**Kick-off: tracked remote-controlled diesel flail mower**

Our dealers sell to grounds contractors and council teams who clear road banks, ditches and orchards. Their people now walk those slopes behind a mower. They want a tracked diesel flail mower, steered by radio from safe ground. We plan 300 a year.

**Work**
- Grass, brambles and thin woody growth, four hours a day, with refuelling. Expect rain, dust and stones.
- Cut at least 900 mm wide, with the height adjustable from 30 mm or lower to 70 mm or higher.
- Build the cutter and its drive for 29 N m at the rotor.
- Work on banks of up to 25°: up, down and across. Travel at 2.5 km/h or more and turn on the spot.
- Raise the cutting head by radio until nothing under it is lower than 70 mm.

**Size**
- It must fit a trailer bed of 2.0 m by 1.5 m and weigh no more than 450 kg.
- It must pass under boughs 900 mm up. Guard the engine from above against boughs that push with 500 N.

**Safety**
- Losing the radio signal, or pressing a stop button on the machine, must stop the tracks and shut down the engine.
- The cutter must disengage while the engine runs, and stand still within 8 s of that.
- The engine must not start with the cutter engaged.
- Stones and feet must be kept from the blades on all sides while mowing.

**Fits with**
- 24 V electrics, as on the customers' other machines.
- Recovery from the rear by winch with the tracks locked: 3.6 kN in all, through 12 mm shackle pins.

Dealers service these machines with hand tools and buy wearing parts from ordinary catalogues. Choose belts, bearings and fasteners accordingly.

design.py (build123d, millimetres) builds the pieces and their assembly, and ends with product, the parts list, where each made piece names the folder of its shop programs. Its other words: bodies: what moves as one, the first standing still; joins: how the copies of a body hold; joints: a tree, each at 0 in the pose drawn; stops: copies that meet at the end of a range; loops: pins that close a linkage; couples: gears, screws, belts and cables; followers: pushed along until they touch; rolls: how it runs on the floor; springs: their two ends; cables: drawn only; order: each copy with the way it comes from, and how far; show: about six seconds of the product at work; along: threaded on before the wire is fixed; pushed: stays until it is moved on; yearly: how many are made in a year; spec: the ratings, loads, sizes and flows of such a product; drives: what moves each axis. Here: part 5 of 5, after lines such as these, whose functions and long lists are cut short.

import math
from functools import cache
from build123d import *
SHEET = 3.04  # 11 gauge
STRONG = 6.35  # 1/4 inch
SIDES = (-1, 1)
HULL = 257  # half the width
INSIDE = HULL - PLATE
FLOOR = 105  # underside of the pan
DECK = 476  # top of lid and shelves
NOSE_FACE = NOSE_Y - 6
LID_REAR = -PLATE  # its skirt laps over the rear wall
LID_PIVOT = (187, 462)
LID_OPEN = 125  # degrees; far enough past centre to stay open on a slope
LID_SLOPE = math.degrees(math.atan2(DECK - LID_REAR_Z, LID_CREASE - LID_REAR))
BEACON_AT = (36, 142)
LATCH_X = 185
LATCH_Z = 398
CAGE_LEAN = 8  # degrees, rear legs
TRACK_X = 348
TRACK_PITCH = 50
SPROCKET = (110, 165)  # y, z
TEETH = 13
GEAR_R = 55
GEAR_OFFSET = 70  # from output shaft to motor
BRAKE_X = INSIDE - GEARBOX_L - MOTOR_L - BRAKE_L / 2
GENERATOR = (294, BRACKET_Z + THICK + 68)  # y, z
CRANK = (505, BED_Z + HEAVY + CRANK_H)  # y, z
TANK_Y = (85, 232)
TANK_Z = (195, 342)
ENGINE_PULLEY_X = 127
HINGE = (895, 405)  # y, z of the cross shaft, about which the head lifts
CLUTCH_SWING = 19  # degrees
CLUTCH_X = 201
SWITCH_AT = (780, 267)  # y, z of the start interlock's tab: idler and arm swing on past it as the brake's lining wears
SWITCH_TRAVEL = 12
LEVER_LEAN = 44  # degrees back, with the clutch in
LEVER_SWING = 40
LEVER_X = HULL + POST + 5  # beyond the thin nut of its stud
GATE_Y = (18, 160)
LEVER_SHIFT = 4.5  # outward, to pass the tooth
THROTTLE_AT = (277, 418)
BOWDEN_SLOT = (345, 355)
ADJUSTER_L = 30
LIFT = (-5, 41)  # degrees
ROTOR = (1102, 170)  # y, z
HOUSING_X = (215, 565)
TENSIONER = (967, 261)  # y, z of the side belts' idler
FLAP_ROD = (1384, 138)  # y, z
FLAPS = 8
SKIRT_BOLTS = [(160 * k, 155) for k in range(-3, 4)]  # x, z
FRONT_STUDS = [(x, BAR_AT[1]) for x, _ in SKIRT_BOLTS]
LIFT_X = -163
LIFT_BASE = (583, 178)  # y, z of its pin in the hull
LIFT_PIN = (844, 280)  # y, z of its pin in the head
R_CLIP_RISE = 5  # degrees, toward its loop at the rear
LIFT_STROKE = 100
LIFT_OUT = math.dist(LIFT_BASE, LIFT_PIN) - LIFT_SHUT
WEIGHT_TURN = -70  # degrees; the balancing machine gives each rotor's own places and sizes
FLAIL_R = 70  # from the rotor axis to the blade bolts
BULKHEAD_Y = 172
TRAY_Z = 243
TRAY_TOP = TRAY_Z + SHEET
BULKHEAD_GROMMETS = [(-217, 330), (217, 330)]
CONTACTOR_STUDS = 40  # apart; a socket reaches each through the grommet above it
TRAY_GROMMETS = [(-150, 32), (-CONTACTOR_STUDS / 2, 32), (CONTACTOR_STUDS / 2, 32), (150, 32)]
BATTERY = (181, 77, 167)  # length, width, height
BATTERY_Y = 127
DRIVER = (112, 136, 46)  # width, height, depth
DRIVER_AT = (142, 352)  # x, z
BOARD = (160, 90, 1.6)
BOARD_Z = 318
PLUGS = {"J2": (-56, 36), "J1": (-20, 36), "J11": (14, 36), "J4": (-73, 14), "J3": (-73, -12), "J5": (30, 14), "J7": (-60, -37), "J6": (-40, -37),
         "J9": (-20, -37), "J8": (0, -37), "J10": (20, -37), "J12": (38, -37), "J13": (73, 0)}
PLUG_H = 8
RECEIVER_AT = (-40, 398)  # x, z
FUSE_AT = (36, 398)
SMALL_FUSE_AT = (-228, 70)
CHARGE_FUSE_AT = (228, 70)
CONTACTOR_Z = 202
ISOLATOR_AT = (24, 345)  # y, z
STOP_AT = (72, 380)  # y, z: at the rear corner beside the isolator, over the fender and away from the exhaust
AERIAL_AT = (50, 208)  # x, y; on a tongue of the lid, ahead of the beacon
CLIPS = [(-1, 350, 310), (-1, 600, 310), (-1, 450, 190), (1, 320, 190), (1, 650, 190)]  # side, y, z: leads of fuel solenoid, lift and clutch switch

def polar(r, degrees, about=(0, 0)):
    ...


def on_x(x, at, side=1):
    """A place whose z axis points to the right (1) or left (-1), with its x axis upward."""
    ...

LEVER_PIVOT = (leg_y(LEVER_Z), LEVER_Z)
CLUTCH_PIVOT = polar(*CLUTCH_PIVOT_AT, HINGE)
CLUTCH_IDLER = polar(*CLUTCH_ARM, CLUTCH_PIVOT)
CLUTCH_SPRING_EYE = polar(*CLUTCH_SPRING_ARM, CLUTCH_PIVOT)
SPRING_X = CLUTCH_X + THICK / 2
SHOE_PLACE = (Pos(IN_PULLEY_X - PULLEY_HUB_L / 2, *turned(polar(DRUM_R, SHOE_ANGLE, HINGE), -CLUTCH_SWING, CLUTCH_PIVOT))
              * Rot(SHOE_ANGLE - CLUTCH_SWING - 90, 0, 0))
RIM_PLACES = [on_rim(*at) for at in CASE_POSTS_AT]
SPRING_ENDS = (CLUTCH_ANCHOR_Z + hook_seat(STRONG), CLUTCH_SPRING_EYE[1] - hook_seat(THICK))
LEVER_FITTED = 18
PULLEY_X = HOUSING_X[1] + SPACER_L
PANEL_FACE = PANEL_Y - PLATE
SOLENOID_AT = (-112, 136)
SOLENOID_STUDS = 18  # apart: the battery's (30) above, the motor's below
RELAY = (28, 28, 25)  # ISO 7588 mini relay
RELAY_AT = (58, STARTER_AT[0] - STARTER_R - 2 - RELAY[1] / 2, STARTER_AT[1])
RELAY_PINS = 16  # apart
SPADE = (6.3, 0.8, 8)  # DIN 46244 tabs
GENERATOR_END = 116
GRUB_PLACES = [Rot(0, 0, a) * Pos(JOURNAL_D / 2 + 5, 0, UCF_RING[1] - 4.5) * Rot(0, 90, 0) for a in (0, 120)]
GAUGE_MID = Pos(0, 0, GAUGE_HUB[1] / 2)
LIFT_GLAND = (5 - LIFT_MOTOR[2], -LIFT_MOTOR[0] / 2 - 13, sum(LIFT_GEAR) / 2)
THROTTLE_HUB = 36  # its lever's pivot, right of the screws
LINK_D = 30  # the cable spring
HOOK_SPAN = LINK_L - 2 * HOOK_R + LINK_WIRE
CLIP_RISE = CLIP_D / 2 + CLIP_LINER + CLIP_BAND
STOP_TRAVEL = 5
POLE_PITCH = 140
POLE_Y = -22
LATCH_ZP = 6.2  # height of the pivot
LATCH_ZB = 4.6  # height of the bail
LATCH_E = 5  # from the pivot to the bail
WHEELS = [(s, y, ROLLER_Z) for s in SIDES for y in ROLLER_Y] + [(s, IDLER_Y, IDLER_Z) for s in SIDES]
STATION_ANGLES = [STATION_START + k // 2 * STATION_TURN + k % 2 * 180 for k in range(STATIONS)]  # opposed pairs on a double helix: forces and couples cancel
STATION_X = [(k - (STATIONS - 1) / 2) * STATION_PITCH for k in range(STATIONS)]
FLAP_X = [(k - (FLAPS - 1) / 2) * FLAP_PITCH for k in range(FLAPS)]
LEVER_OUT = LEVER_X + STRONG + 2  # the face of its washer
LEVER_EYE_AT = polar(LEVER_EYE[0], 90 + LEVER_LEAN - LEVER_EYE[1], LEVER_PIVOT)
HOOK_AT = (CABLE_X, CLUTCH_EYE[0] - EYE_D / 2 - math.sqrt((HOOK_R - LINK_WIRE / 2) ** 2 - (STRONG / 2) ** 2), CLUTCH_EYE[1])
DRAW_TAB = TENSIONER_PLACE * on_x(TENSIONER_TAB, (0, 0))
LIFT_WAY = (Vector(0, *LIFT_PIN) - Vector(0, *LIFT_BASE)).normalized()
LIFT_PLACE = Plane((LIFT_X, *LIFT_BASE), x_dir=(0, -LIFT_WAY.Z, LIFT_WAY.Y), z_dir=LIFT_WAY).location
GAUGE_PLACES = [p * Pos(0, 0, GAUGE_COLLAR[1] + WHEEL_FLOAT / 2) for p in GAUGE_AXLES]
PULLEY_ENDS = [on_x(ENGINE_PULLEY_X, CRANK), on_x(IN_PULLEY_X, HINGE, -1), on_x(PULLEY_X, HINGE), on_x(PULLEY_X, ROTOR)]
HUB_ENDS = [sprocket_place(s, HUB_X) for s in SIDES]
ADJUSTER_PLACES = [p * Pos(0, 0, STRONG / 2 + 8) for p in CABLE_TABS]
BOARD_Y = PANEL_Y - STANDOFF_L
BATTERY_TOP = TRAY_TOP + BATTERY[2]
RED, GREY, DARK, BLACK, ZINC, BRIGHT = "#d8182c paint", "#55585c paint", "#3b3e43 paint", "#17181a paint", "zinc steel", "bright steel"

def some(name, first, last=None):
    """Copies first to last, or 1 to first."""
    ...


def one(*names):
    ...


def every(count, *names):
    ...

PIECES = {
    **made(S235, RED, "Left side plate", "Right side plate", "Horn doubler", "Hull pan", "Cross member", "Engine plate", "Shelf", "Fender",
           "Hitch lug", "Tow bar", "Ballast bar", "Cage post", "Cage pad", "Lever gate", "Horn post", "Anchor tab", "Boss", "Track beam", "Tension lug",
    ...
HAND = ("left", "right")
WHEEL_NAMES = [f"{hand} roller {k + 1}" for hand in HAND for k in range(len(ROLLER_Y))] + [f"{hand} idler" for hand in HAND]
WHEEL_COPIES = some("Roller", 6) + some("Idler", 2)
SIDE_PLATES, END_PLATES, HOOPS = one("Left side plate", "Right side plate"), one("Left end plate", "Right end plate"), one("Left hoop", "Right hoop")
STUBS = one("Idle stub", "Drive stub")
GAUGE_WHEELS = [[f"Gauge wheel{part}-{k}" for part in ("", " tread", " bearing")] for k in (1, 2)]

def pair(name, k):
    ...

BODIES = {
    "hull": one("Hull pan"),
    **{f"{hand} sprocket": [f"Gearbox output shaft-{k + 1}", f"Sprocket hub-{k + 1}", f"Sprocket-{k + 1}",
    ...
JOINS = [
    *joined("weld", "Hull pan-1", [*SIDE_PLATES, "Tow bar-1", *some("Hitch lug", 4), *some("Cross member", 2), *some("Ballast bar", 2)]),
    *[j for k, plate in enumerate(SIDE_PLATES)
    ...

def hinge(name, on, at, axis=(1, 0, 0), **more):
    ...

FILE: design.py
LATCH_OPEN = 130
UNLATCHED = {f"{hand} latch lever": LATCH_OPEN for hand in HAND}
JOINTS = [
    *[hinge(f"{hand} sprocket", "hull", (s * TRACK_X, *SPROCKET), (-1, 0, 0)) for s, hand in zip(SIDES, HAND)],
    *[hinge(name, "hull", (s * TRACK_X, y, z), (-1, 0, 0)) for name, (s, y, z) in zip(WHEEL_NAMES, WHEELS)],
    hinge("crank", "hull", (ENGINE_PULLEY_X, *CRANK)),
    hinge("generator", "hull", (GENERATOR_END, *GENERATOR)),
    {"name": "clutch lever", "type": "turn-slide", "on": "hull", "moves": "clutch lever", "at": [LEVER_X, *LEVER_PIVOT], "axis": [-1, 0, 0],
     "range": {"turn": [0, LEVER_SWING], "slide": [-LEVER_SHIFT, 0]}, "after": {"clutch lever.slide": -LEVER_SHIFT},
     "holds_by": one("Clutch lever", "Lever gate")},
    hinge("clutch arm", "hull", (CLUTCH_X, *CLUTCH_PIVOT), range=[0, CLUTCH_SWING]),
    {"name": "clutch switch", "type": "slide", "on": "hull", "moves": "clutch switch", "at": [SPRING_X, *SWITCH_AT], "axis": [0, 0, -1],
     "range": [0, SWITCH_TRAVEL]},
    hinge("clutch idler", "clutch arm", (CLUTCH_X, *CLUTCH_IDLER)),
    hinge("throttle", "hull", (THROTTLE_AT[0] + THROTTLE_HUB, GATE_Y[0], THROTTLE_AT[1]), (0, 1, 0), range=[0, 70],
          holds_by=one("Throttle housing", "Throttle lever")),
    hinge("head", "hull", (0, *HINGE), range=list(LIFT)),
    hinge("actuator", "hull", (LIFT_X, *LIFT_BASE)),
    {"name": "lift", "type": "slide", "on": "actuator", "moves": "lift", "at": [LIFT_X, *LIFT_PIN], "axis": list(LIFT_WAY),
     "range": [-LIFT_OUT, LIFT_STROKE - LIFT_OUT]},
    hinge("tensioner idler", "head", (PULLEY_X, *TENSIONER)),
    hinge("cross shaft", "head", (sum(HOUSING_X) / 2, *HINGE)),
    hinge("rotor", "head", (0, *ROTOR)),
    *[hinge(f"flail {2 * k + j + 1}", "rotor", (x, *polar(FLAIL_R, a + 90, ROTOR)), slack=True, holds_by="load")
      for k, (x, a) in enumerate(zip(STATION_X, STATION_ANGLES)) for j in range(2)],
    *[hinge(f"flap {k + 1}", "head", (x, *FLAP_ROD), slack=True, holds_by="load") for k, x in enumerate(FLAP_X)],
    # Like a flail's roller, the gauge wheels don't steer: under their light load they slide in a turn, and the head is lifted to turn on the spot
    *[hinge(f"{hand} gauge wheel", "head", (p * GAUGE_MID).position, (-1, 0, 0)) for hand, p in zip(HAND, GAUGE_PLACES)],
    hinge("lid", "hull", (0, *LID_PIVOT), (-1, 0, 0), range=[0, LID_OPEN], after=UNLATCHED),
    *[hinge(f"{hand} latch lever", "lid", (s * LATCH_X, LID_REAR - LATCH_ZP, LATCH_Z), range=[0, LATCH_OPEN], holds_by="hand") for s, hand in zip(SIDES, HAND)],
    *[hinge(f"{hand} latch bail", f"{hand} latch lever", (s * LATCH_X, LID_REAR - LATCH_ZB, LATCH_Z + LATCH_E), (-1, 0, 0), range=[0, LATCH_OPEN])
      for s, hand in zip(SIDES, HAND)],
    hinge("isolator key", "hull", (-HULL, *ISOLATOR_AT), range=[0, 90], holds_by=one("Battery isolator", "Isolator key")),
    {"name": "stop button", "type": "slide", "on": "hull", "moves": "stop button", "at": [-HULL - 39, *STOP_AT], "axis": [1, 0, 0],
     "range": [0, STOP_TRAVEL], "holds_by": one("Emergency stop body", "Emergency stop button")},
]
STOPS = [
    {"joint": "clutch lever.turn", "at": LEVER_SWING, "between": one("Clutch lever", "Lever gate")},
    {"joint": "clutch lever.slide", "at": 0, "between": one("Clutch lever", "Lever thin nut")},
    {"joint": "clutch lever.slide", "at": -LEVER_SHIFT, "between": one("Clutch lever", "Lever gate")},
    {"joint": "clutch arm", "at": CLUTCH_SWING, "between": one("Brake lining", "Brake pulley")},
    {"joint": "lid", "at": LID_OPEN, "between": one("Lid", "Shelf")},
]
COUPLES = [
    *[{"follows": name, "drive": f"{HAND[s > 0]} sprocket", "between": [wheel, f"Sprocket-{1 + (s > 0)}"], "belt": f"Rubber track-{1 + (s > 0)}"}
      for name, wheel, (s, _, _) in zip(WHEEL_NAMES, WHEEL_COPIES, WHEELS)],
    {"follows": "generator", "drive": "crank", "between": one("Generator rotor", "Engine pulley"), "belt": "Generator belt-1"},
    # The engine belts drive only with the clutch in, as drawn; with it out they lie slack against their keepers and the brake is on
    {"follows": "cross shaft", "drive": "crank", "between": one("Brake pulley", "Engine pulley"), "belt": "Engine belt-1"},
    {"follows": "clutch idler", "drive": "crank", "between": one("Belt idler", "Engine pulley"), "belt": "Engine belt-1", "crossed": True},
    {"follows": "rotor", "drive": "cross shaft", "between": one("Large pulley", "Small pulley"), "belt": "Rotor belt-1"},
    {"follows": "tensioner idler", "drive": "cross shaft", "between": ["Belt idler-2", "Small pulley-1"], "belt": "Rotor belt-1", "crossed": True},
    {"follows": "clutch arm", "drive": "clutch lever.turn", "ratio": CLUTCH_SWING / LEVER_SWING, "cable": True},
]


def put(what, way=None, travel=0, **more):
    names = [what] if isinstance(what, str) else list(what)
    return {"put": names, **({"from": list(way), "travel": travel} if way else {}), **more}


def group(name, *steps):
    return {"group": name, "steps": list(steps)}


def both(names, travel, inward=False):
    """The first half of these copies comes from the left, the second from the right."""
    half = len(names) // 2
    return [put(part, (-s if inward else s, 0, 0), travel) for s, part in zip(SIDES, (names[:half], names[half:]))]


def keyed(k, hub, place, travel=70):
    along, radial = (tuple((place * Pos(*v)).position - place.position) for v in ((0, 0, 1), (1, 0, 0)))
    return [put(f"Key-{k}", radial, 10), put(hub, along, travel), put(f"End washer-{k}", along, 30), put(f"End bolt with thread lock-{k}", along, 45)]


def adjuster_steps(k, way, other):
    name = f"adjuster {k + 1}"
    return [group(name, put(f"Cable adjuster-{k + 1}"), put(f"Adjuster nut-{2 * k + 1}", other, 30)),
            put(f"@{name}", path=[[30 * v for v in way], [-40 * k, 0, 0], [0, 0, 300 * k + 60]]), put(f"Adjuster nut-{2 * k + 2}", other, 18)]


def bearing(name, k):
    return [f"{name} outer ring-{k}", f"{name} inner ring-{k}"]


def wheel_steps(k):
    return [put(WHEEL_COPIES[k]), put(bearing("Wheel bearing 2RS", 2 * k + 1), LEFT, 20), put(f"Axle-{k + 1}", RIGHT, 100),
            put(bearing("Wheel bearing 2RS", 2 * k + 2), RIGHT, 25), *both(pair("Axle collar", k), 10)]


LEFT, RIGHT, BACK, FRONT, BELOW, ABOVE = (-1, 0, 0), (1, 0, 0), (0, -1, 0), (0, 1, 0), (0, 0, -1), (0, 0, 1)
LEG_UP, LEG_BACK, LID_IN = (0, *polar(1, 90 - CAGE_LEAN)), (0, *polar(1, 180 - CAGE_LEAN)), (0, *polar(1, LID_SLOPE - 90))
RADIALS = [(0, *polar(1, a + 90)) for a in STATION_ANGLES]
SHOE_IN, DRAW_WAY = -SHOE_PLACE.z_axis.direction, DRAW_TAB.z_axis.direction
# Every screw that has no lock nut or jam nut goes in with medium thread lock; those in plastics and those of M4 and under have a nylon patch.
ORDER = [
    # The hull is welded
    put("Hull pan-1"),
    *both(SIDE_PLATES, 30),
    put("Horn doubler-1", LEFT, 20),
    *both(some("Gearbox doubler", 2), 20),
    put(some("Cross member", 2), RIGHT, 600),
    put("Engine plate-1", ABOVE, 400),
    put(["Tow bar-1", *some("Hitch lug", 4), *some("Ballast bar", 2)], BACK, 90),
    put(some("Fender", 2), ABOVE, 200),
    put(some("Cage post", 2), ABOVE, 200),
    put(some("Shelf", 2) + some("Cage pad", 2) + one("Lever gate"), ABOVE, 120),
    put([*one("Horn post", "Baffle"), *some("Actuator lug", 2)], ABOVE, 400),
    put("Cable tab-1", RIGHT, 80),
    put(some("Guard spacer", 2), LEFT, 40),
    put(["Cable tab-2", *one("Anchor tab", "Spring lug"), *some("Generator post", 4), *some("Tray lug", 8)], ABOVE, 400),
    *both(some("Track beam", 2), 120),
    put(some("Tension lug", 4), ABOVE, 80),
    *[step for k, (s, _, _) in enumerate(CLIPS, 1)
      for step in (put([f"Clip band-{k}", f"Clip liner-{k}"], path=[[-s * 48, 0, 0], [0, 0, 320]]), put(f"Clip screw-{k}", (s, 0, 0), 20),
                   put(f"Clip nut-{k}", path=[[-s * 48, 0, 0], [0, 0, 320]]))],
    # Rollers and idlers
    *[step for k in range(4) for step in (group(f"tensioner {k + 1}", put(f"Tension screw-{k + 1}"), put(f"Tension nut-{2 * k + 2}", BACK, 70)),
        put(f"@tensioner {k + 1}", FRONT, 150), put(f"Tension nut-{2 * k + 1}", BACK, 50))],

    *[step for k, name in enumerate(WHEEL_NAMES[:6]) for step in (group(name, *wheel_steps(k)), put(f"@{name}", BELOW, 80))],
    *both(some("Roller bolt", 6), 125),
    *[put(some("Roller nut", 3 * k + 1, 3 * k + 3), path=[[-s * 22, 0, 0], [0, 0, -60]]) for k, s in enumerate(SIDES)],
    *[step for k, name in enumerate(WHEEL_NAMES[6:])
      for step in (group(name, *wheel_steps(k + 6), put(f"Tension block-{k + 1}", (SIDES[k], 0, 0), 10),
                         put(f"Tapped block-{k + 1}", (-SIDES[k], 0, 0), 10), put(f"Idler bolt with thread lock-{k + 1}", (SIDES[k], 0, 0), 145)),
                   put(f"@{name}", FRONT, 130))],
    # Track drives
    *[step for k, (s, hand) in enumerate(zip(SIDES, HAND))
      for step in (put([f"{name}-{k + 1}" for name in ("Gearbox", "Track motor", "Motor brake", "Gearbox output shaft")],
                       path=[[-s * 101.5, 0, 0], [0, 0, 400]]), put(some("Gearbox bolt with thread lock", 4 * k + 1, 4 * k + 4), (s, 0, 0), 30),
                   group(f"{hand} sprocket", put(f"Sprocket hub-{k + 1}"), put(f"Sprocket-{k + 1}", (s, 0, 0), 20),
                         put(some("Sprocket bolt with thread lock", 4 * k + 1, 4 * k + 4), (s, 0, 0), 30)),
                   *keyed(k + 5, f"@{hand} sprocket", HUB_ENDS[k]))],
    # A track slides in under its fender with the unbolted sprocket laid in it, and is levered over the idler, which is slid right back.
    put(some("Rubber track", 2), in_place="wound"),
    # Clutch, engine and generator
    group("clutch", put("Clutch hub-1"), put("Clutch crank-1", RIGHT, 40), put("Clutch arm-1", LEFT, 20), put("Brake shoe-1", SHOE_IN, 20),
          put("Brake lining-1", SHOE_IN, 20), *both(some("Pin bush", 2, 3), 20), put("Clutch pin-1", LEFT, 60),
          put(one("Belt idler", "Belt idler sleeve"), LEFT, 20), put("Clutch idler bolt with thread lock-1", LEFT, 65),
          put("Cable spring-1", BACK, 30, turn={"at": list(HOOK_AT), "axis": list(ABOVE), "angle": 100})),
    group("clutch switch", put(one("Clutch switch", "Clutch switch plunger")), put("Switch nut-1", ABOVE, 55)),
    put("@clutch switch", path=[[0, 0, -46], [0, -60, 0], [0, 0, 400]]),
    put("Switch nut-2", ABOVE, 45),
    *adjuster_steps(1, BACK, FRONT),
    put("@clutch", ABOVE, 300),
    put("Clutch bolt with thread lock-1", RIGHT, 30),
    put("Clutch spring-1", path=[[0, -30, 0], [28, 0, 0], [0, 0, -15], [0, 60, 40], [0, 0, 300]]),
    group("engine", put([*one("Engine block", "Crankshaft", "Engine fan housing", "Fuel tank", "Fuel cap", "Air cleaner", "Muffler", "Starter",
                              "Starter solenoid", "Starter relay", "Fuel solenoid"), *every(2, "Muffler shield stud", "Air cleaner stud")]),
          *keyed(1, "Engine pulley-1", PULLEY_ENDS[0])),
    put("@engine", ABOVE, 500),
    *[put(f"Engine bolt with thread lock-{k}", path=[[0, 0, 32], [x, y, 0], [0, 0, 500]])
      for k, (x, y) in enumerate(((25, -100), (0, 135), (-25, -100), (0, 135)), 1)],
    put("Generator bracket-1", path=[[0, -76, 0], [0, 0, 300]]),
    put(some("Bracket bolt with thread lock", 4), ABOVE, 30),
    put(one("Generator", "Generator rotor"), path=[[0, 0, 5], [0, -82, 0], [0, 0, 300]]),
    put(some("Generator bolt with thread lock", 4)[::2], ABOVE, 300),
    *[put(f"Generator bolt with thread lock-{k}", path=[[0, 0, 18], [x, 0, 0], [0, 0, 500]]) for k, x in ((2, 175), (4, 95))],
    put("Generator belt-1", in_place="wound"),
    # The actuator goes in and comes out past the engine, with its rod dipped through the nose's window; in service the head is propped up for it
    put(one("Lift actuator", "Lift actuator motor", "Lift actuator rod"), path=[[-17, -107, 108], [-17, -118, 167], [0, 0, 60], [0, 400, 0]],
        turn={"at": [LIFT_X, NOSE_FACE - 37, FLOOR + 35], "axis": list(RIGHT), "angle": -62}),
    group("actuator pin", put("Actuator pin-1"), put("Actuator washer-1", RIGHT, 55)),
    put("@actuator pin", path=[[-57, 0, 0], [0, 100, 0], [0, 0, 500]]),
    put("Actuator washer-2", path=[[9.5, 0, 0], [0, -20, -16], [-6, 0, 0], [0, -265, 0], [0, 0, 600]]),
    put("R-clip-1", path=[[0, *polar(25, 180 - R_CLIP_RISE)], [0, -25, -15], [0, -240, 0], [0, 0, 600]]),
    # The head is built aside. The rotor is welded whole and straightened. It then runs on its tube in steadies while both journals and the pulley
    # seat are ground in one setting, is balanced in two planes to G6.3 (ISO 21940) by its weights, and is coated. Only then do its blades go on,
    # in pairs matched to 1 g.
    *[group(f"{hand} stub", put(STUBS[k]), put(f"Rotor ring-{k + 1}", (-s, 0, 0), 20), put(f"Rotor disc-{k + 1}", (s, 0, 0), 130))
      for k, (s, hand) in enumerate(zip(SIDES, HAND))],
    group("bare rotor", put("Rotor tube-1"), *both([f"@{hand} stub" for hand in HAND], 170),
          *[put(pair("Rotor lug", k), out, 40) for k, out in enumerate(RADIALS)], put(some("Balance weight", 2), (0, *polar(1, WEIGHT_TURN + 90)), 60)),
    group("rotor", put("@bare rotor"),
          *[step for k, (x, out) in enumerate(zip(STATION_X, RADIALS))
            for step in (group(f"flail pair {k + 1}", put(f"Blade bush-{k + 1}"), *both(pair("Flail blade", k), 20)),
                         put(f"@flail pair {k + 1}", out, 50), put(f"Blade bolt-{k + 1}", (math.copysign(1, x), 0, 0), 42),
                         put(f"Blade nut-{k + 1}", (math.copysign(1, -x), 0, 0), 20))]),
    *[group(f"{hand} skid", put(f"Skid-{k + 1}"), put(f"Skid sole-{k + 1}", BELOW, 40), put(f"Gauge axle-{k + 1}", (s, 0, 0), 20))
      for k, (s, hand) in enumerate(zip(SIDES, HAND))],
    group("front bar", put("Front bar-1"), *both(some("Bar end", 2), 20), put(some("Skirt stud", len(FRONT_STUDS)), FRONT, 20)),
    group("front guard", put("@front bar"), put("Front skirt-1", FRONT, 25), put("Front strip-1", FRONT, 25),
          put(some("Front skirt nut", len(FRONT_STUDS)), FRONT, 15)),
    group("belt case", put("Case face-1"), put("Case upper rim-1", LEFT, 20), put("Case lower rim-1", LEFT, 130)),
    group("cross tube", put("Cross tube-1"), *both(some("Bearing housing", 2), 20), put("Tube bracket-1", LEFT, 80)),
    group("tensioner", put("Tensioner plate-1"), put("Tensioner post-1", RIGHT, 20)),
    group("sight post", put("Sight post-1"), put("Hood rail-1", LEFT, 20)),
    group("head", put("Hood-1"), put("Hood beam-1", BACK, 30), put(["Lift bracket-1", *some("Lift lug", 2)], ABOVE, 60), put("@cross tube", ABOVE, 60),
          put(some("Flap lug", FLAPS - 1), BELOW, 60), *both(END_PLATES, 70), put("Gusset-1", BACK, 60),
          put(["Cable tab-3", *every(2, "Boss", "Case post")], RIGHT, 20), put("Case back-1", RIGHT, 140), put(some("Case back bolt", 4), LEFT, 25),
          put(some("Case back nut", 4), RIGHT, 20), put("Pin bush-1", LEFT, 20), put("Rear skirt-1", BELOW, 170), put("Rear deflector-1", BELOW, 170),
          put(some("Skirt bolt", len(SKIRT_BOLTS)), BACK, 25), put(some("Skirt nut", len(SKIRT_BOLTS)), FRONT, 15),
          *both(pair("Rotor bearing bolt", 0) + pair("Rotor bearing bolt", 2), 45, inward=True), *both(some("Skid bolt", 6), 30, inward=True),
          put("@rotor", BELOW, 330), put(some("Slot cover", 2), BELOW, 150),
          *[put(pair("Rotor bearing bolt", 2 * k + 1), path=[[-s * 41, 0, 0], [0, 0, -150]]) for k, s in enumerate(SIDES)],
          *both([f"Rotor bearing {part}-{k}" for k in (1, 2) for part in ("housing", "outer ring", "inner ring")], 110),
          *both(some("Rotor bearing nut", 8), 20),
          *[put(f"Grub screw-{2 * k + j + 1}", (on_x(0, (0, 0), s) * p).z_axis.direction, 40) for k, s in enumerate(SIDES)
            for j, p in enumerate(GRUB_PLACES)],
          put(some("Flap", FLAPS), BELOW, 60), put("Flap rod-1", LEFT, 1080), put(some("Spring pin", 2), BELOW, 130),
          # The second skid closes on the front bar from the side; the skids' noses spring enough to suit the welded hood's width
          put("@left skid", LEFT, 60), put("@front guard", FRONT, 80), put(pair("Bar bolt with thread lock", 0), LEFT, 20),
          put("@right skid", RIGHT, 160), put(pair("Bar bolt with thread lock", 1), RIGHT, 20), *both(some("Skid nut", 6), 20),
          put(bearing("Cross bearing 2RS", 1), LEFT, 20), put("Cross shaft-1", RIGHT, 460), put(bearing("Cross bearing 2RS", 2), RIGHT, 70),
          put("Pulley spacer-2", RIGHT, 60), *keyed(3, "Small pulley-1", PULLEY_ENDS[2]), *keyed(4, "Large pulley-1", PULLEY_ENDS[3]),
          put("@tensioner", RIGHT, 140), put(some("Tensioner washer", 2), RIGHT, 20), put(some("Tensioner bolt with thread lock", 2), RIGHT, 25),
          put("Draw bolt with thread lock-1", DRAW_WAY, 85), put(["Belt idler-2", "Belt idler sleeve-2"], RIGHT, 80),
          put("Tensioner idler bolt with thread lock-1", RIGHT, 75), put(some("Rotor belt", 2), in_place="wound"), put("@belt case", RIGHT, 140),
          put(some("Case bolt with thread lock", 2), RIGHT, 25),
          *[put(f"Case rim bolt with thread lock-{k + 1}", p.z_axis.direction, 25) for k, p in enumerate(RIM_PLACES)],
          put("@sight post", RIGHT, 1110), put(some("Post bolt with thread lock", 2), RIGHT, 35),
          *both(sum(GAUGE_WHEELS, []), 80), *both(some("End washer", 8, 9), 20), *both(some("End bolt with thread lock", 8, 9), 30)),
    put("Hinge bush-1", RIGHT, 30),
    put(some("Bush bolt with thread lock", 4), path=[[-40, 0, 0], [0, 0, 200]]),
    put("Grease nipple-1", FRONT, 15),
    put("@head", path=[[110, 0, 0], [0, 300, 0]], turn={"at": [0, *HINGE], "axis": list(RIGHT), "angle": 39}),
    group("hinge pin", put("Hinge pin-1"), *[put(f"Shim ring-{k}", RIGHT, 25) for k in (2, 1)]),
    put("@hinge pin", LEFT, 55),
    *[put(name, RIGHT, 20) for name in some("Shim ring", 3, 4)],
    put(some("Hinge bolt with thread lock", 4), LEFT, 25),
    put("End washer-7", RIGHT, 20),
    put("End bolt with thread lock-7", RIGHT, 30),
    put("Pulley spacer-1", LEFT, 60),
    *keyed(2, "Brake pulley-1", PULLEY_ENDS[1]),
    put(some("Engine belt", 2), in_place="wound"),
    put("Belt keeper-2", path=[[0, 0, -20], [0, -147.5, 0], [0, 0, 210], [0, 100, 0], [0, 0, 400]]),
    put("Belt keeper-1", path=[[0, 0, 50], [0, 40, 0], [0, 0, 400]]),
    put(some("Clutch bolt with thread lock", 2, 3), RIGHT, 30),
    put("Lift pin-1", RIGHT, 80),
    *[put(name, LEFT, 16) for name in one("Lift washer", "Lift nut")],
    # Guards
    group("belt guard", put("Belt guard-1"), put(some("Short boss", 2), RIGHT, 20), put("Guard cheek-1", LEFT, 20), put("Guard nut-1", RIGHT, 10)),
    put("@belt guard", ABOVE, 400),
    put(some("Guard bolt with thread lock", 2), RIGHT, 25),
    put("Guard tie bolt with thread lock-1", LEFT, 20),
    group("generator guard", put("Generator cheek-1"), put(["Generator guard-1", *some("Short boss", 3, 4)], LEFT, 20)),
    put("@generator guard", path=[[0, 0, 62], [0, -140, 0], [0, 0, 300]]),
    put(some("Long guard bolt with thread lock", 2), RIGHT, 75),
    # The rear box
    put("Contactor-1", ABOVE, 300),
    put(some("Contactor screw with thread lock", 2), BACK, 65),
    group("tray", put("Battery tray-1"), put(some("Clinch nut", 4), BELOW, 10), put(some("Grommet", 3, 6), ABOVE, 15),
          put(one("Control fuse", "Charge fuse"), ABOVE, 20), put(some("Fuse screw", 4), ABOVE, 20), put(some("Fuse nut", 4), BELOW, 15)),
    put("@tray", ABOVE, 260),
    *[put(some(name, first, first + 3), way, 20) for name in ("Tray washer", "Tray lug bolt with thread lock") for first, way in ((1, BACK), (5, ABOVE))],
    put(some("Grommet", 2), BACK, 15),
    put(one("Emergency stop body", "Emergency stop button"), LEFT, 20),
    *[put(name, path=[[50, 0, 0], [0, 0, 200]]) for name in one("Emergency stop nut", "Emergency stop contacts")],
    # Cage and levers
    group("cage", put(HOOPS[0]), put([*some("Cage bar", 2), "Cage stay-1"], RIGHT, 30), put(HOOPS[1], RIGHT, 30),
          put("Cage bow-1", FRONT, 40),
          put(some("Cage foot", 2), BELOW, 20)),
    put("@cage", LEG_UP, 420),
    *[put(pair("Foot bolt with thread lock", k), path=[[0, 0, 20], [s * 100, 0, 0]]) for k, s in enumerate(SIDES)],  # in under the bow
    # The leg bolts are cross pins in the sockets; their lock nuts are only run home
    *[put(f"{name}-{k + 1}", path=[[v * far for v in LEG_BACK], [s * 100, 0, 0]]) for name, far in (("Leg bolt", 55), ("Leg nut", -15))
      for k, s in enumerate(SIDES)],
    put("Lever thin nut-1", RIGHT, 60),
    put("Clutch lever-1", path=[[LEVER_SHIFT - 0.5, 0, 0], [0, 20, 0], [0, *polar(170, LEVER_LEAN + 90)]]),
    put("Lever knob-1", (0, *polar(1, LEVER_LEAN + 90)), 45),
    put("Lever bolt-1", LEFT, 95),
    *[put(name, RIGHT, 40) for name in one("Lever washer", "Lever spring", "Lever nut")],
    *adjuster_steps(0, FRONT, BACK),
    put(one("Throttle housing", "Throttle lever"), RIGHT, 90),
    put(some("Throttle screw", 2), BACK, 20),
    # Electrics and lid
    group("panel", put("Driver panel-1"), put(some("Standoff", 6), FRONT, 15),
          put([*some("Motor driver", 2), *one("Radio receiver", "Main fuse", "Control board")], BACK, 20),
          put(some("Driver screw with thread lock", 8) + some("Panel screw", 4) + some("Board screw", 6), BACK, 15)),
    put("@panel", ABOVE, 260),
    *[put(name, ABOVE, 260) for name in some("Battery", 2)],
    group("strap", put("Battery strap-1"), put("Battery pad-1", BELOW, 180)),
    put("@strap", ABOVE, 260),
    put(some("Tray bolt with thread lock", 4), ABOVE, 15),
    put(one("Battery isolator", "Isolator key"), LEFT, 50),
    put(some("Isolator screw", 2), LEFT, 25),
    *[put(name, path=[[12, 0, 0], [0, 22, 0], [0, 0, 200]]) for name in some("Isolator nut", 2)],
    put(["Wall seal-1", *some("Catch pad", 2)], BACK, 20),
    put(some("Catch plate", 2), BACK, 20),
    put(some("Catch screw", 4), BACK, 20),
    put(some("Catch nut", 4), FRONT, 10),
    group("lid", put("Lid-1"), *both(some("Lid cheek", 2), 20), put(some("Latch nut", 4), FRONT, 10), put("Lid handle-1", ABOVE, 20),
          put(some("Lid screw", 2), LID_IN, 15), put(one("Beacon base", "Beacon lens"), ABOVE, 20), put(some("Lid screw", 3, 5), BELOW, 15),
          put("Aerial-1", ABOVE, 20), put("Aerial nut-1", BELOW, 15), put("Lid seal-1", BELOW, 90)),
    put("@lid", ABOVE, 120),
    *both(some("Lid pivot screw", 2), 15),
    *[put(f"Lid pivot nut-{k + 1}", path=[[-s * 70, 0, 0], [0, 30, 0], [0, 0, 100]]) for k, s in enumerate(SIDES)],
    *[step for k in range(2) for step in (put([f"Latch {part}-{k + 1}" for part in ("base", "lever", "bail")], path=[[0, 0, -3], [0, -20, 0]]),
        put(pair("Latch screw", k), BACK, 20, aside={f"Latch lever-{k + 1}": [0, -14, -36]}))],
]


def cable(d, finish, *points, start, end, bodies=("hull", "hull")):
    """It leaves the first point along start and meets the last along end; a point may have a fourth item, its direction."""
    ways = [start, *[p[3] if len(p) > 3 else (Vector(p[:3]) - Vector(a[:3])).normalized() + (Vector(b[:3]) - Vector(p[:3])).normalized()
                     for a, p, b in zip(points, points[1:], points[2:])], end]
    on = [bodies[0], *["hull"] * (len(points) - 2), bodies[1]]
    return {"d": d, "finish": finish,
            "through": [[body, list(p[:3]), [round(v, 3) for v in Vector(way).normalized()]] for body, p, way in zip(on, points, ways)]}


def plug(name):
    return PLUGS[name][0], BOARD_Y - BOARD[2] - PLUG_H, BOARD_Z + PLUGS[name][1]


def pole(k):
    """The batteries' poles from left to right: minus, plus, minus, plus."""
    return (k // 2 - 0.5) * BATTERY[0] + (k % 2 - 0.5) * POLE_PITCH, BATTERY_Y + POLE_Y, BATTERY_TOP + 8


def terminal(side, k):
    """A driver's terminals from the middle outward: minus, plus and three phases."""
    return side * (DRIVER_AT[0] + 14 * (k - 2)), PANEL_FACE - 24, DRIVER_AT[1] + DRIVER[1] / 2 - 9


def tray_hole(k, dx, dy, way=BELOW):
    return TRAY_GROMMETS[k][0] + dx, TRAY_GROMMETS[k][1] + dy, TRAY_Z + SHEET / 2, way


def wall_hole(k, dx, dz, way=FRONT):
    return BULKHEAD_GROMMETS[k][0] + dx, BULKHEAD_Y - SHEET / 2, BULKHEAD_GROMMETS[k][1] + dz, way


def through_adjuster(k):
    ends = [tuple((ADJUSTER_PLACES[k] * Pos(0, 0, z)).position) for z in (-ADJUSTER_L - 2, 10)]
    return [(*end, FRONT) for end in sorted(ends, key=lambda end: end[1])]


def through_clips(*numbers):
    return [(s * (INSIDE - CLIP_RISE), y + dy, z, FRONT) for s, y, z in (CLIPS[k] for k in numbers) for dy in (-10, 10)]


def on_engine(x, y, z):
    return x, CRANK[0] + y, CRANK[1] + z


def on_relay(x, y, z):
    return on_engine(RELAY_AT[0] + x, RELAY_AT[1] + y, RELAY_AT[2] + z)


def on_solenoid(x, y, z):
    return on_engine(x, SOLENOID_AT[0] + y, SOLENOID_AT[1] + z)


PLUS, MINUS, LEAD = "red plastic", "black plastic", "black rubber"
OFF, ONTO = (0, -1, 0.3), (0, 1, -0.3)  # over a driver's edge
ISOLATOR_IN, ISOLATOR_OUT = [(40 - HULL, ISOLATOR_AT[0], ISOLATOR_AT[1] + dz) for dz in (9, -9)]
ISOLATOR_SIDE = (36 - HULL, ISOLATOR_AT[0] + 4, ISOLATOR_AT[1] - 9)
MOTOR_Y, DYNAMO_POLES = SPROCKET[0] + GEAR_OFFSET - GEAR_R, [(-36, GENERATOR[0] + s * 20, GENERATOR[1] + 20) for s in SIDES]
# Rails. Battery (16 mm2): two 12 V 20 Ah batteries; the 28 V 100 A generator charges them through its own 125 A fuse, ahead of the isolator.
#   24 V: the 125 A main fuse, then the isolator. Every load hangs behind it, so the key drops the contactor, closes the brakes and shuts off the fuel.
#   The engine is earthed to battery minus. Traction 24 V, 2 x 48 A rated and 2 x 96 A peak: isolator, contactor, both drivers (16 mm2).
#   Control 24 V: isolator, the 10 A fuse, J1, then the board's fuses of 5 A and, for the 4 A lift, 6.3 A. Logic 5 V, 0.2 A: the board's regulator.
# Each track motor: its driver, three 10 mm2 phases and a Hall lead; speed and direction come from J4 (left) and J5 (right).
# The lift actuator, which has its own limit switches, is on J13 behind two reversing relays.
# The radio receiver is on J2, with its aerial on the lid.
# The board switches the contactor's coil (J6), the brakes (J7, J8), the fuel solenoid (J9), the starter relay's 0.2 A coil (J10) and the beacon (J11).
# That relay feeds the starter solenoid's coil (terminal 50, 4 mm2) from the battery stud; the solenoid closes that stud to the motor, and both return by earth.
# The clutch switch (J12) lies in the supply of J10: the starter turns only with the clutch out.
# The stop button (J3) lies in the supply of J6 to J10 and of the relays: it drops the contactor, stops the lift, lets both brakes close and shuts off the fuel.
# Supply (JST VH 2), lift (VH 3), receiver (PH 3), clutch switch (PH 2), stop button (XH 4) and starter relay (XA 2) each have a plug of their own;
#   the two drivers (XH 3) share one pin-out, and so do the other switched loads (XH 2).
# The cables' ends have crimped lugs under boots, or keyed plugs; these are left off
CABLES = [
    cable(7.5, PLUS, pole(1), (0, pole(1)[1], BATTERY_TOP + 30), pole(2), start=ABOVE, end=BELOW),
    cable(7.5, PLUS, pole(3), (138, 88, 446), (92, 66, 424), (FUSE_AT[0] + 22.5, 70, FUSE_AT[1]), start=ABOVE, end=LEFT),
    cable(7.5, PLUS, (FUSE_AT[0] - 22.5, 70, FUSE_AT[1]), (-20, 50, 396), (-80, 13, 378), (-165, 12, 358), ISOLATOR_IN, start=LEFT, end=LEFT),
    cable(7.5, PLUS, ISOLATOR_OUT, (-170, 12, 334), (-70, 12, 318), tray_hole(1, 0, -1), (-CONTACTOR_STUDS / 2, 31, 232), start=RIGHT, end=BELOW),
    *[cable(7.5, PLUS, (CONTACTOR_STUDS / 2 + 4 * s, 31, 232), tray_hole(2, 4 * s, -1, ABOVE), (20 + s * 40, 24, 278, (s, 0, 0)), (s * 92, 22, 280, (s, 0, 0)),
            (terminal(s, 1)[0], 22, 316, ABOVE), (terminal(s, 1)[0], 22, 396, ABOVE), terminal(s, 1), start=ABOVE, end=ONTO) for s in SIDES],
    cable(7.5, MINUS, pole(0), (-150, 76, 446, BACK), (-122, 30, 428, BELOW), terminal(-1, 0), start=ABOVE, end=FRONT),
    cable(7.5, MINUS, terminal(-1, 0), (-80, 28, 418, RIGHT), (80, 28, 418, RIGHT), terminal(1, 0), start=OFF, end=ONTO),
    cable(7.5, PLUS, (pole(3)[0] + 7, pole(3)[1], BATTERY_TOP + 5), (222, 90, 410), (230, 45, 365), (228, 20, 295, BELOW),
          (CHARGE_FUSE_AT[0], CHARGE_FUSE_AT[1] - 22.5, TRAY_TOP + 18), start=RIGHT, end=FRONT),
    cable(7.5, PLUS, (CHARGE_FUSE_AT[0], CHARGE_FUSE_AT[1] + 22.5, TRAY_TOP + 18), (222, 125, 295), wall_hole(1, -5, -4), (170, 208, 330, LEFT),
          (-30, 208, 325, LEFT), (-70, 242, 320, FRONT), DYNAMO_POLES[0], start=FRONT, end=RIGHT),
    cable(7.5, PLUS, ISOLATOR_SIDE, wall_hole(0, 6, 6), (-150, 235, 352), (-60, 262, 385), (35, 282, 408), (88, 335, 455),
          on_solenoid(91, -4, SOLENOID_STUDS / 2), start=FRONT, end=FRONT),
    cable(7.5, MINUS, (pole(0)[0] - 7, pole(0)[1], BATTERY_TOP + 5), (-223, 100, 375, BELOW), wall_hole(0, -6, -6), (-170, 290, 315), DYNAMO_POLES[1],
          start=LEFT, end=RIGHT),
    cable(7.5, MINUS, (pole(0)[0] - 7, pole(0)[1], BATTERY_TOP + 5), (-214, 112, 378, BELOW), wall_hole(0, 6, -6), (-120, 250, 290), (-38, 310, 272),
          on_engine(-36, -152.9, -40), start=LEFT, end=FRONT),
    *[cable(6, finish, terminal(s, k + 2), (terminal(s, k + 2)[0], 22, 396, BELOW), (terminal(s, k + 2)[0], 24, 300, BELOW),
            tray_hole(3 * (s > 0), s * dx, dy), (s * (DRIVER_AT[0] + 12 * k), MOTOR_Y + 1, SPROCKET[1] + 7), start=OFF, end=FRONT)
      for s in SIDES for k, (finish, dx, dy) in enumerate((("yellow plastic", -8, 3), ("green plastic", 0, 8.5), ("blue plastic", 8, 3)))],
    *[cable(4, LEAD, (s * 185, PANEL_FACE - DRIVER[2], 402), (s * 185, 22, 380, BELOW), (s * 180, 22, 300), tray_hole(3 * (s > 0), s * 8, -5),
            (s * 125, MOTOR_Y + 1, SPROCKET[1] + 7), start=BACK, end=FRONT) for s in SIDES],
    *[cable(4, LEAD, plug(name), (s * 90, 36, 272, (s, 0, 0)), (s * 118, 30, 270), tray_hole(3 * (s > 0), -s * 8, -5), (s * 100, 75, 180),
            (s * BRAKE_X, MOTOR_Y, SPROCKET[1]), start=BACK, end=FRONT) for s, name in zip(SIDES, ("J7", "J8"))],
    *[cable(3, LEAD, plug(name), (s * 76, 24, 368), (s * 95, PANEL_FACE - DRIVER[2], 402), start=BACK, end=FRONT)
      for s, name in zip(SIDES, ("J4", "J5"))],
    cable(3, PLUS, ISOLATOR_OUT, (-206, 27, 300), (SMALL_FUSE_AT[0], SMALL_FUSE_AT[1] - 12, TRAY_TOP + 24), start=(1, 0, -1), end=BELOW),
    cable(3, PLUS, (SMALL_FUSE_AT[0] + 8, SMALL_FUSE_AT[1], TRAY_TOP + 14), (-192, 36, 266), (-172, 12, 296), (-110, 14, 345), (-45, 24, 354),
          (plug("J1")[0] - 2.5, *plug("J1")[1:]), start=RIGHT, end=FRONT),
    cable(3, MINUS, terminal(1, 0), (95, 24, 408), (5, 30, 358), (plug("J1")[0] + 2.5, *plug("J1")[1:]), start=OFF, end=FRONT),
    cable(3, LEAD, (RECEIVER_AT[0], PANEL_FACE - 16, RECEIVER_AT[1]), (-48, 46, 376, BELOW), plug("J2"), start=BACK, end=FRONT),
    cable(3, LEAD, (RECEIVER_AT[0] - 22, 73, RECEIVER_AT[1] + 6), (-100, 70, 432), (-190, 72, 432), (-228, 110, 385), wall_hole(0, 0, 10.5),
          (-150, 215, 385), (0, 200, 405), (*AERIAL_AT, DECK - 10), start=LEFT, end=ABOVE, bodies=("hull", "lid")),
    cable(4, LEAD, plug("J6"), tray_hole(1, 8, 6), (-5, 38, CONTACTOR_Z + 18.8), start=BACK, end=BELOW),
    cable(4, LEAD, plug("J3"), (-100, 14, 310, LEFT), (-180, 14, 314, LEFT), (-208, 50, 322), (40 - HULL, STOP_AT[0] + 10, STOP_AT[1] - 10),
          start=BACK, end=ABOVE),
    cable(4, LEAD, plug("J9"), (-60, 12, 294, LEFT), (-190, 12, 298, LEFT), (-218, 70, 310), wall_hole(0, 0, -10.5), *through_clips(0, 1),
          (-150, 735, 335), (10, 738, 352), on_engine(40, 196, 40), start=BACK, end=BACK),
    cable(4, LEAD, plug("J13"), (30, 10, 304, LEFT), (-195, 10, 304, LEFT), (-226, 70, 316), wall_hole(0, -7, 5), (-226, 240, 295), *through_clips(2),
          (-238, 590, 175), tuple((LIFT_PLACE * Pos(*LIFT_GLAND)).position), start=BACK, end=RIGHT, bodies=("hull", "actuator")),
    # Starting: J10's two wires go to the relay's coil; its contacts lead from the battery stud to terminal 50
    *[cable(2, finish, (plug("J10")[0] + 2 * s, *plug("J10")[1:]), (60, 12, 298 + s, RIGHT), (190, 12, 312 + s, RIGHT), (212 + s, 70, 322),
            wall_hole(1, s, 6), (212 + s, 205, 390), (198 + s, 225, 462), (140, 310 + 2 * s, 462), (108, 322 + 4 * s, 425, BELOW),
            on_relay(RELAY[0] / 2 + SPADE[2], s * RELAY_PINS / 2, 0), start=BACK, end=LEFT) for s, finish in zip(SIDES, (PLUS, MINUS))],
    cable(3.5, PLUS, on_solenoid(82, -4, SOLENOID_STUDS / 2), (70, 358, 464), on_relay(-RELAY_PINS / 2, 0, RELAY[2] / 2 + SPADE[2]), start=BACK, end=BELOW),
    cable(3.5, PLUS, on_relay(RELAY_PINS / 2, 0, RELAY[2] / 2 + SPADE[2]), (82, 346, 440), (104, 368, 447, FRONT), on_solenoid(86, -11, 0),
          start=ABOVE, end=LEFT),
    cable(4, LEAD, plug("J12"), (75, 12, 290, RIGHT), (190, 12, 302, RIGHT), (216, 70, 312), wall_hole(1, 7, -2), (232, 230, 288), (246, 275, 212),
          *through_clips(3, 4), (240, 740, 215), (SPRING_X + 9, SWITCH_AT[0], SWITCH_AT[1] - 36), start=BACK, end=LEFT),
    cable(4, LEAD, plug("J11"), (50, 30, 385), (85, 45, 432), (175, 110, 456), (160, 152, 458, LEFT), (*BEACON_AT, DECK), start=BACK, end=ABOVE,
          bodies=("hull", "lid")),
    # Bowden cables of clutch and throttle: wire and casing are drawn as one, and the engine's governor lever is left off
    cable(5, LEAD, (LEVER_X + STRONG / 2, LEVER_EYE_AT[0] + 12, LEVER_EYE_AT[1]), *through_adjuster(0),
          (HULL - 2, BOWDEN_SLOT[0], BOWDEN_SLOT[1] - 4, (-0.4, 0.85, -0.3)), *through_adjuster(1),
          (HOOK_AT[0], HOOK_AT[1] - HOOK_SPAN - LINK_D / 2, HOOK_AT[2]), start=FRONT, end=FRONT, bodies=("clutch lever", "clutch arm")),
    cable(5, LEAD, (THROTTLE_AT[0] + THROTTLE_HUB, GATE_Y[0] + 12, THROTTLE_AT[1] - 13), (325, 70, 340), (325, 150, 326), (305, 250, 340),
          (HULL - 2, BOWDEN_SLOT[0], BOWDEN_SLOT[1] + 4, (-0.65, 0.75, 0.1)), (170, 415, 384), on_engine(110, -60, 83), start=BELOW, end=LEFT),
    # The engine's injection pipe, fuel return and feed
    cable(5, BRIGHT, on_engine(27, -36, 351), on_engine(85, -30, 345), on_engine(122, -10, 312), on_engine(120, 55, 250), on_engine(106, 78, 205), on_engine(62, 84, 150),
          on_engine(40, 116, 75), start=RIGHT, end=BELOW),
    cable(6, LEAD, on_engine(13, -36, 342), on_engine(-40, -40, 334), on_engine(-72, 10, 332), on_engine(-80, TANK_Y[0], 318), start=LEFT, end=FRONT),
    cable(8, LEAD, on_engine(110, 190, TANK_Z[0]), on_engine(110, 150, 90), on_engine(65, 116, 50), start=BELOW, end=LEFT),
]


def driven(mm):
    return {"roll": mm, **{f"{hand} sprocket": 360 * mm / (TEETH * TRACK_PITCH) for hand in HAND}}


TRACK_DRIVE = {"rated": 114, "peak": 228, "speed": 450, "brake": True}  # 3.18 N m at 3000 rpm, twice that for a start; the gears pass 90%
product = {
    "name": "Tracked remote-controlled diesel flail mower",
    "yearly": 300,
    "pieces": PIECES,
    "bodies": BODIES,
    "joins": JOINS,
    "joints": JOINTS,
    "stops": STOPS,
    "couples": COUPLES,
    "loops": [{"between": ["head", "lift"], "at": [LIFT_X, *LIFT_PIN], "axis": list(RIGHT)}],
    "followers": [{"joint": "clutch switch", "between": one("Clutch switch plunger", "Clutch arm"), "toward": -1},
                  *[{"joint": f"{hand} latch bail", "between": [f"Latch bail-{k + 1}", f"Catch plate-{k + 1}", f"Catch pad-{k + 1}", *pair("Catch screw", k)],
                     "pushed": True} for k, hand in enumerate(HAND)]],
    "springs": [{"copy": "Clutch spring-1", "from": ["hull", [SPRING_X, CLUTCH_SPRING_EYE[0], SPRING_ENDS[0]]],
                 "to": ["clutch arm", [SPRING_X, CLUTCH_SPRING_EYE[0], SPRING_ENDS[1]]]},
                {"copy": "Lever spring-1", "from": ["clutch lever", [LEVER_OUT, *LEVER_PIVOT]],
                 "to": ["hull", [LEVER_OUT + LEVER_FITTED, *LEVER_PIVOT]]}],
    "drives": [*[{"joint": f"{hand} sprocket", "by": [f"Gearbox-{k + 1}", f"Gearbox output shaft-{k + 1}"], **TRACK_DRIVE}
                 for k, hand in enumerate(HAND)],
               {"joint": "crank", "by": one("Engine block", "Crankshaft"), "rated": 23, "peak": 27, "speed": 21600, "brake": False},
               {"joint": "lift", "by": one("Lift actuator", "Lift actuator rod"), "rated": 6000, "peak": 6000, "speed": 5, "brake": True}],
    "rolls": {"along": [0, 1, 0], "wheels": [[f"{hand} gauge wheel", f"Gauge wheel tread-{k + 1}"] for k, hand in enumerate(HAND)]},
    "cables": CABLES,
    "order": ORDER,
    "show": [
        {"move": {"lift": 0.6 * LIFT_STROKE}, "seconds": 1.2},
        {"move": driven(250), "seconds": 0.8},
        {"move": {"lift": 0}, "seconds": 1},
        {"light": True, "move": {"crank": 1440, **driven(900)}, "seconds": 2.5, "steady": True},
        {"move": {"clutch lever.slide": -LEVER_SHIFT}, "seconds": 0.2},
        {"move": {"clutch lever.turn": LEVER_SWING}, "seconds": 0.5},
        {"move": {"clutch lever.slide": 0}, "seconds": 0.2},
    ],
    "spec": {
        "grams": 421000,
        "volts": 24,
        "loads": [*[{"joint": f"{hand} sprocket", "newton_metres": TRACK_DRIVE["peak"]} for hand in HAND], {"joint": "rotor", "newton_metres": 29},
                  {"on": "Hitch lug-1", "newtons": 900, "way": list(BACK)}],  # a quarter of the pull that drags it with its brakes on
    },
}
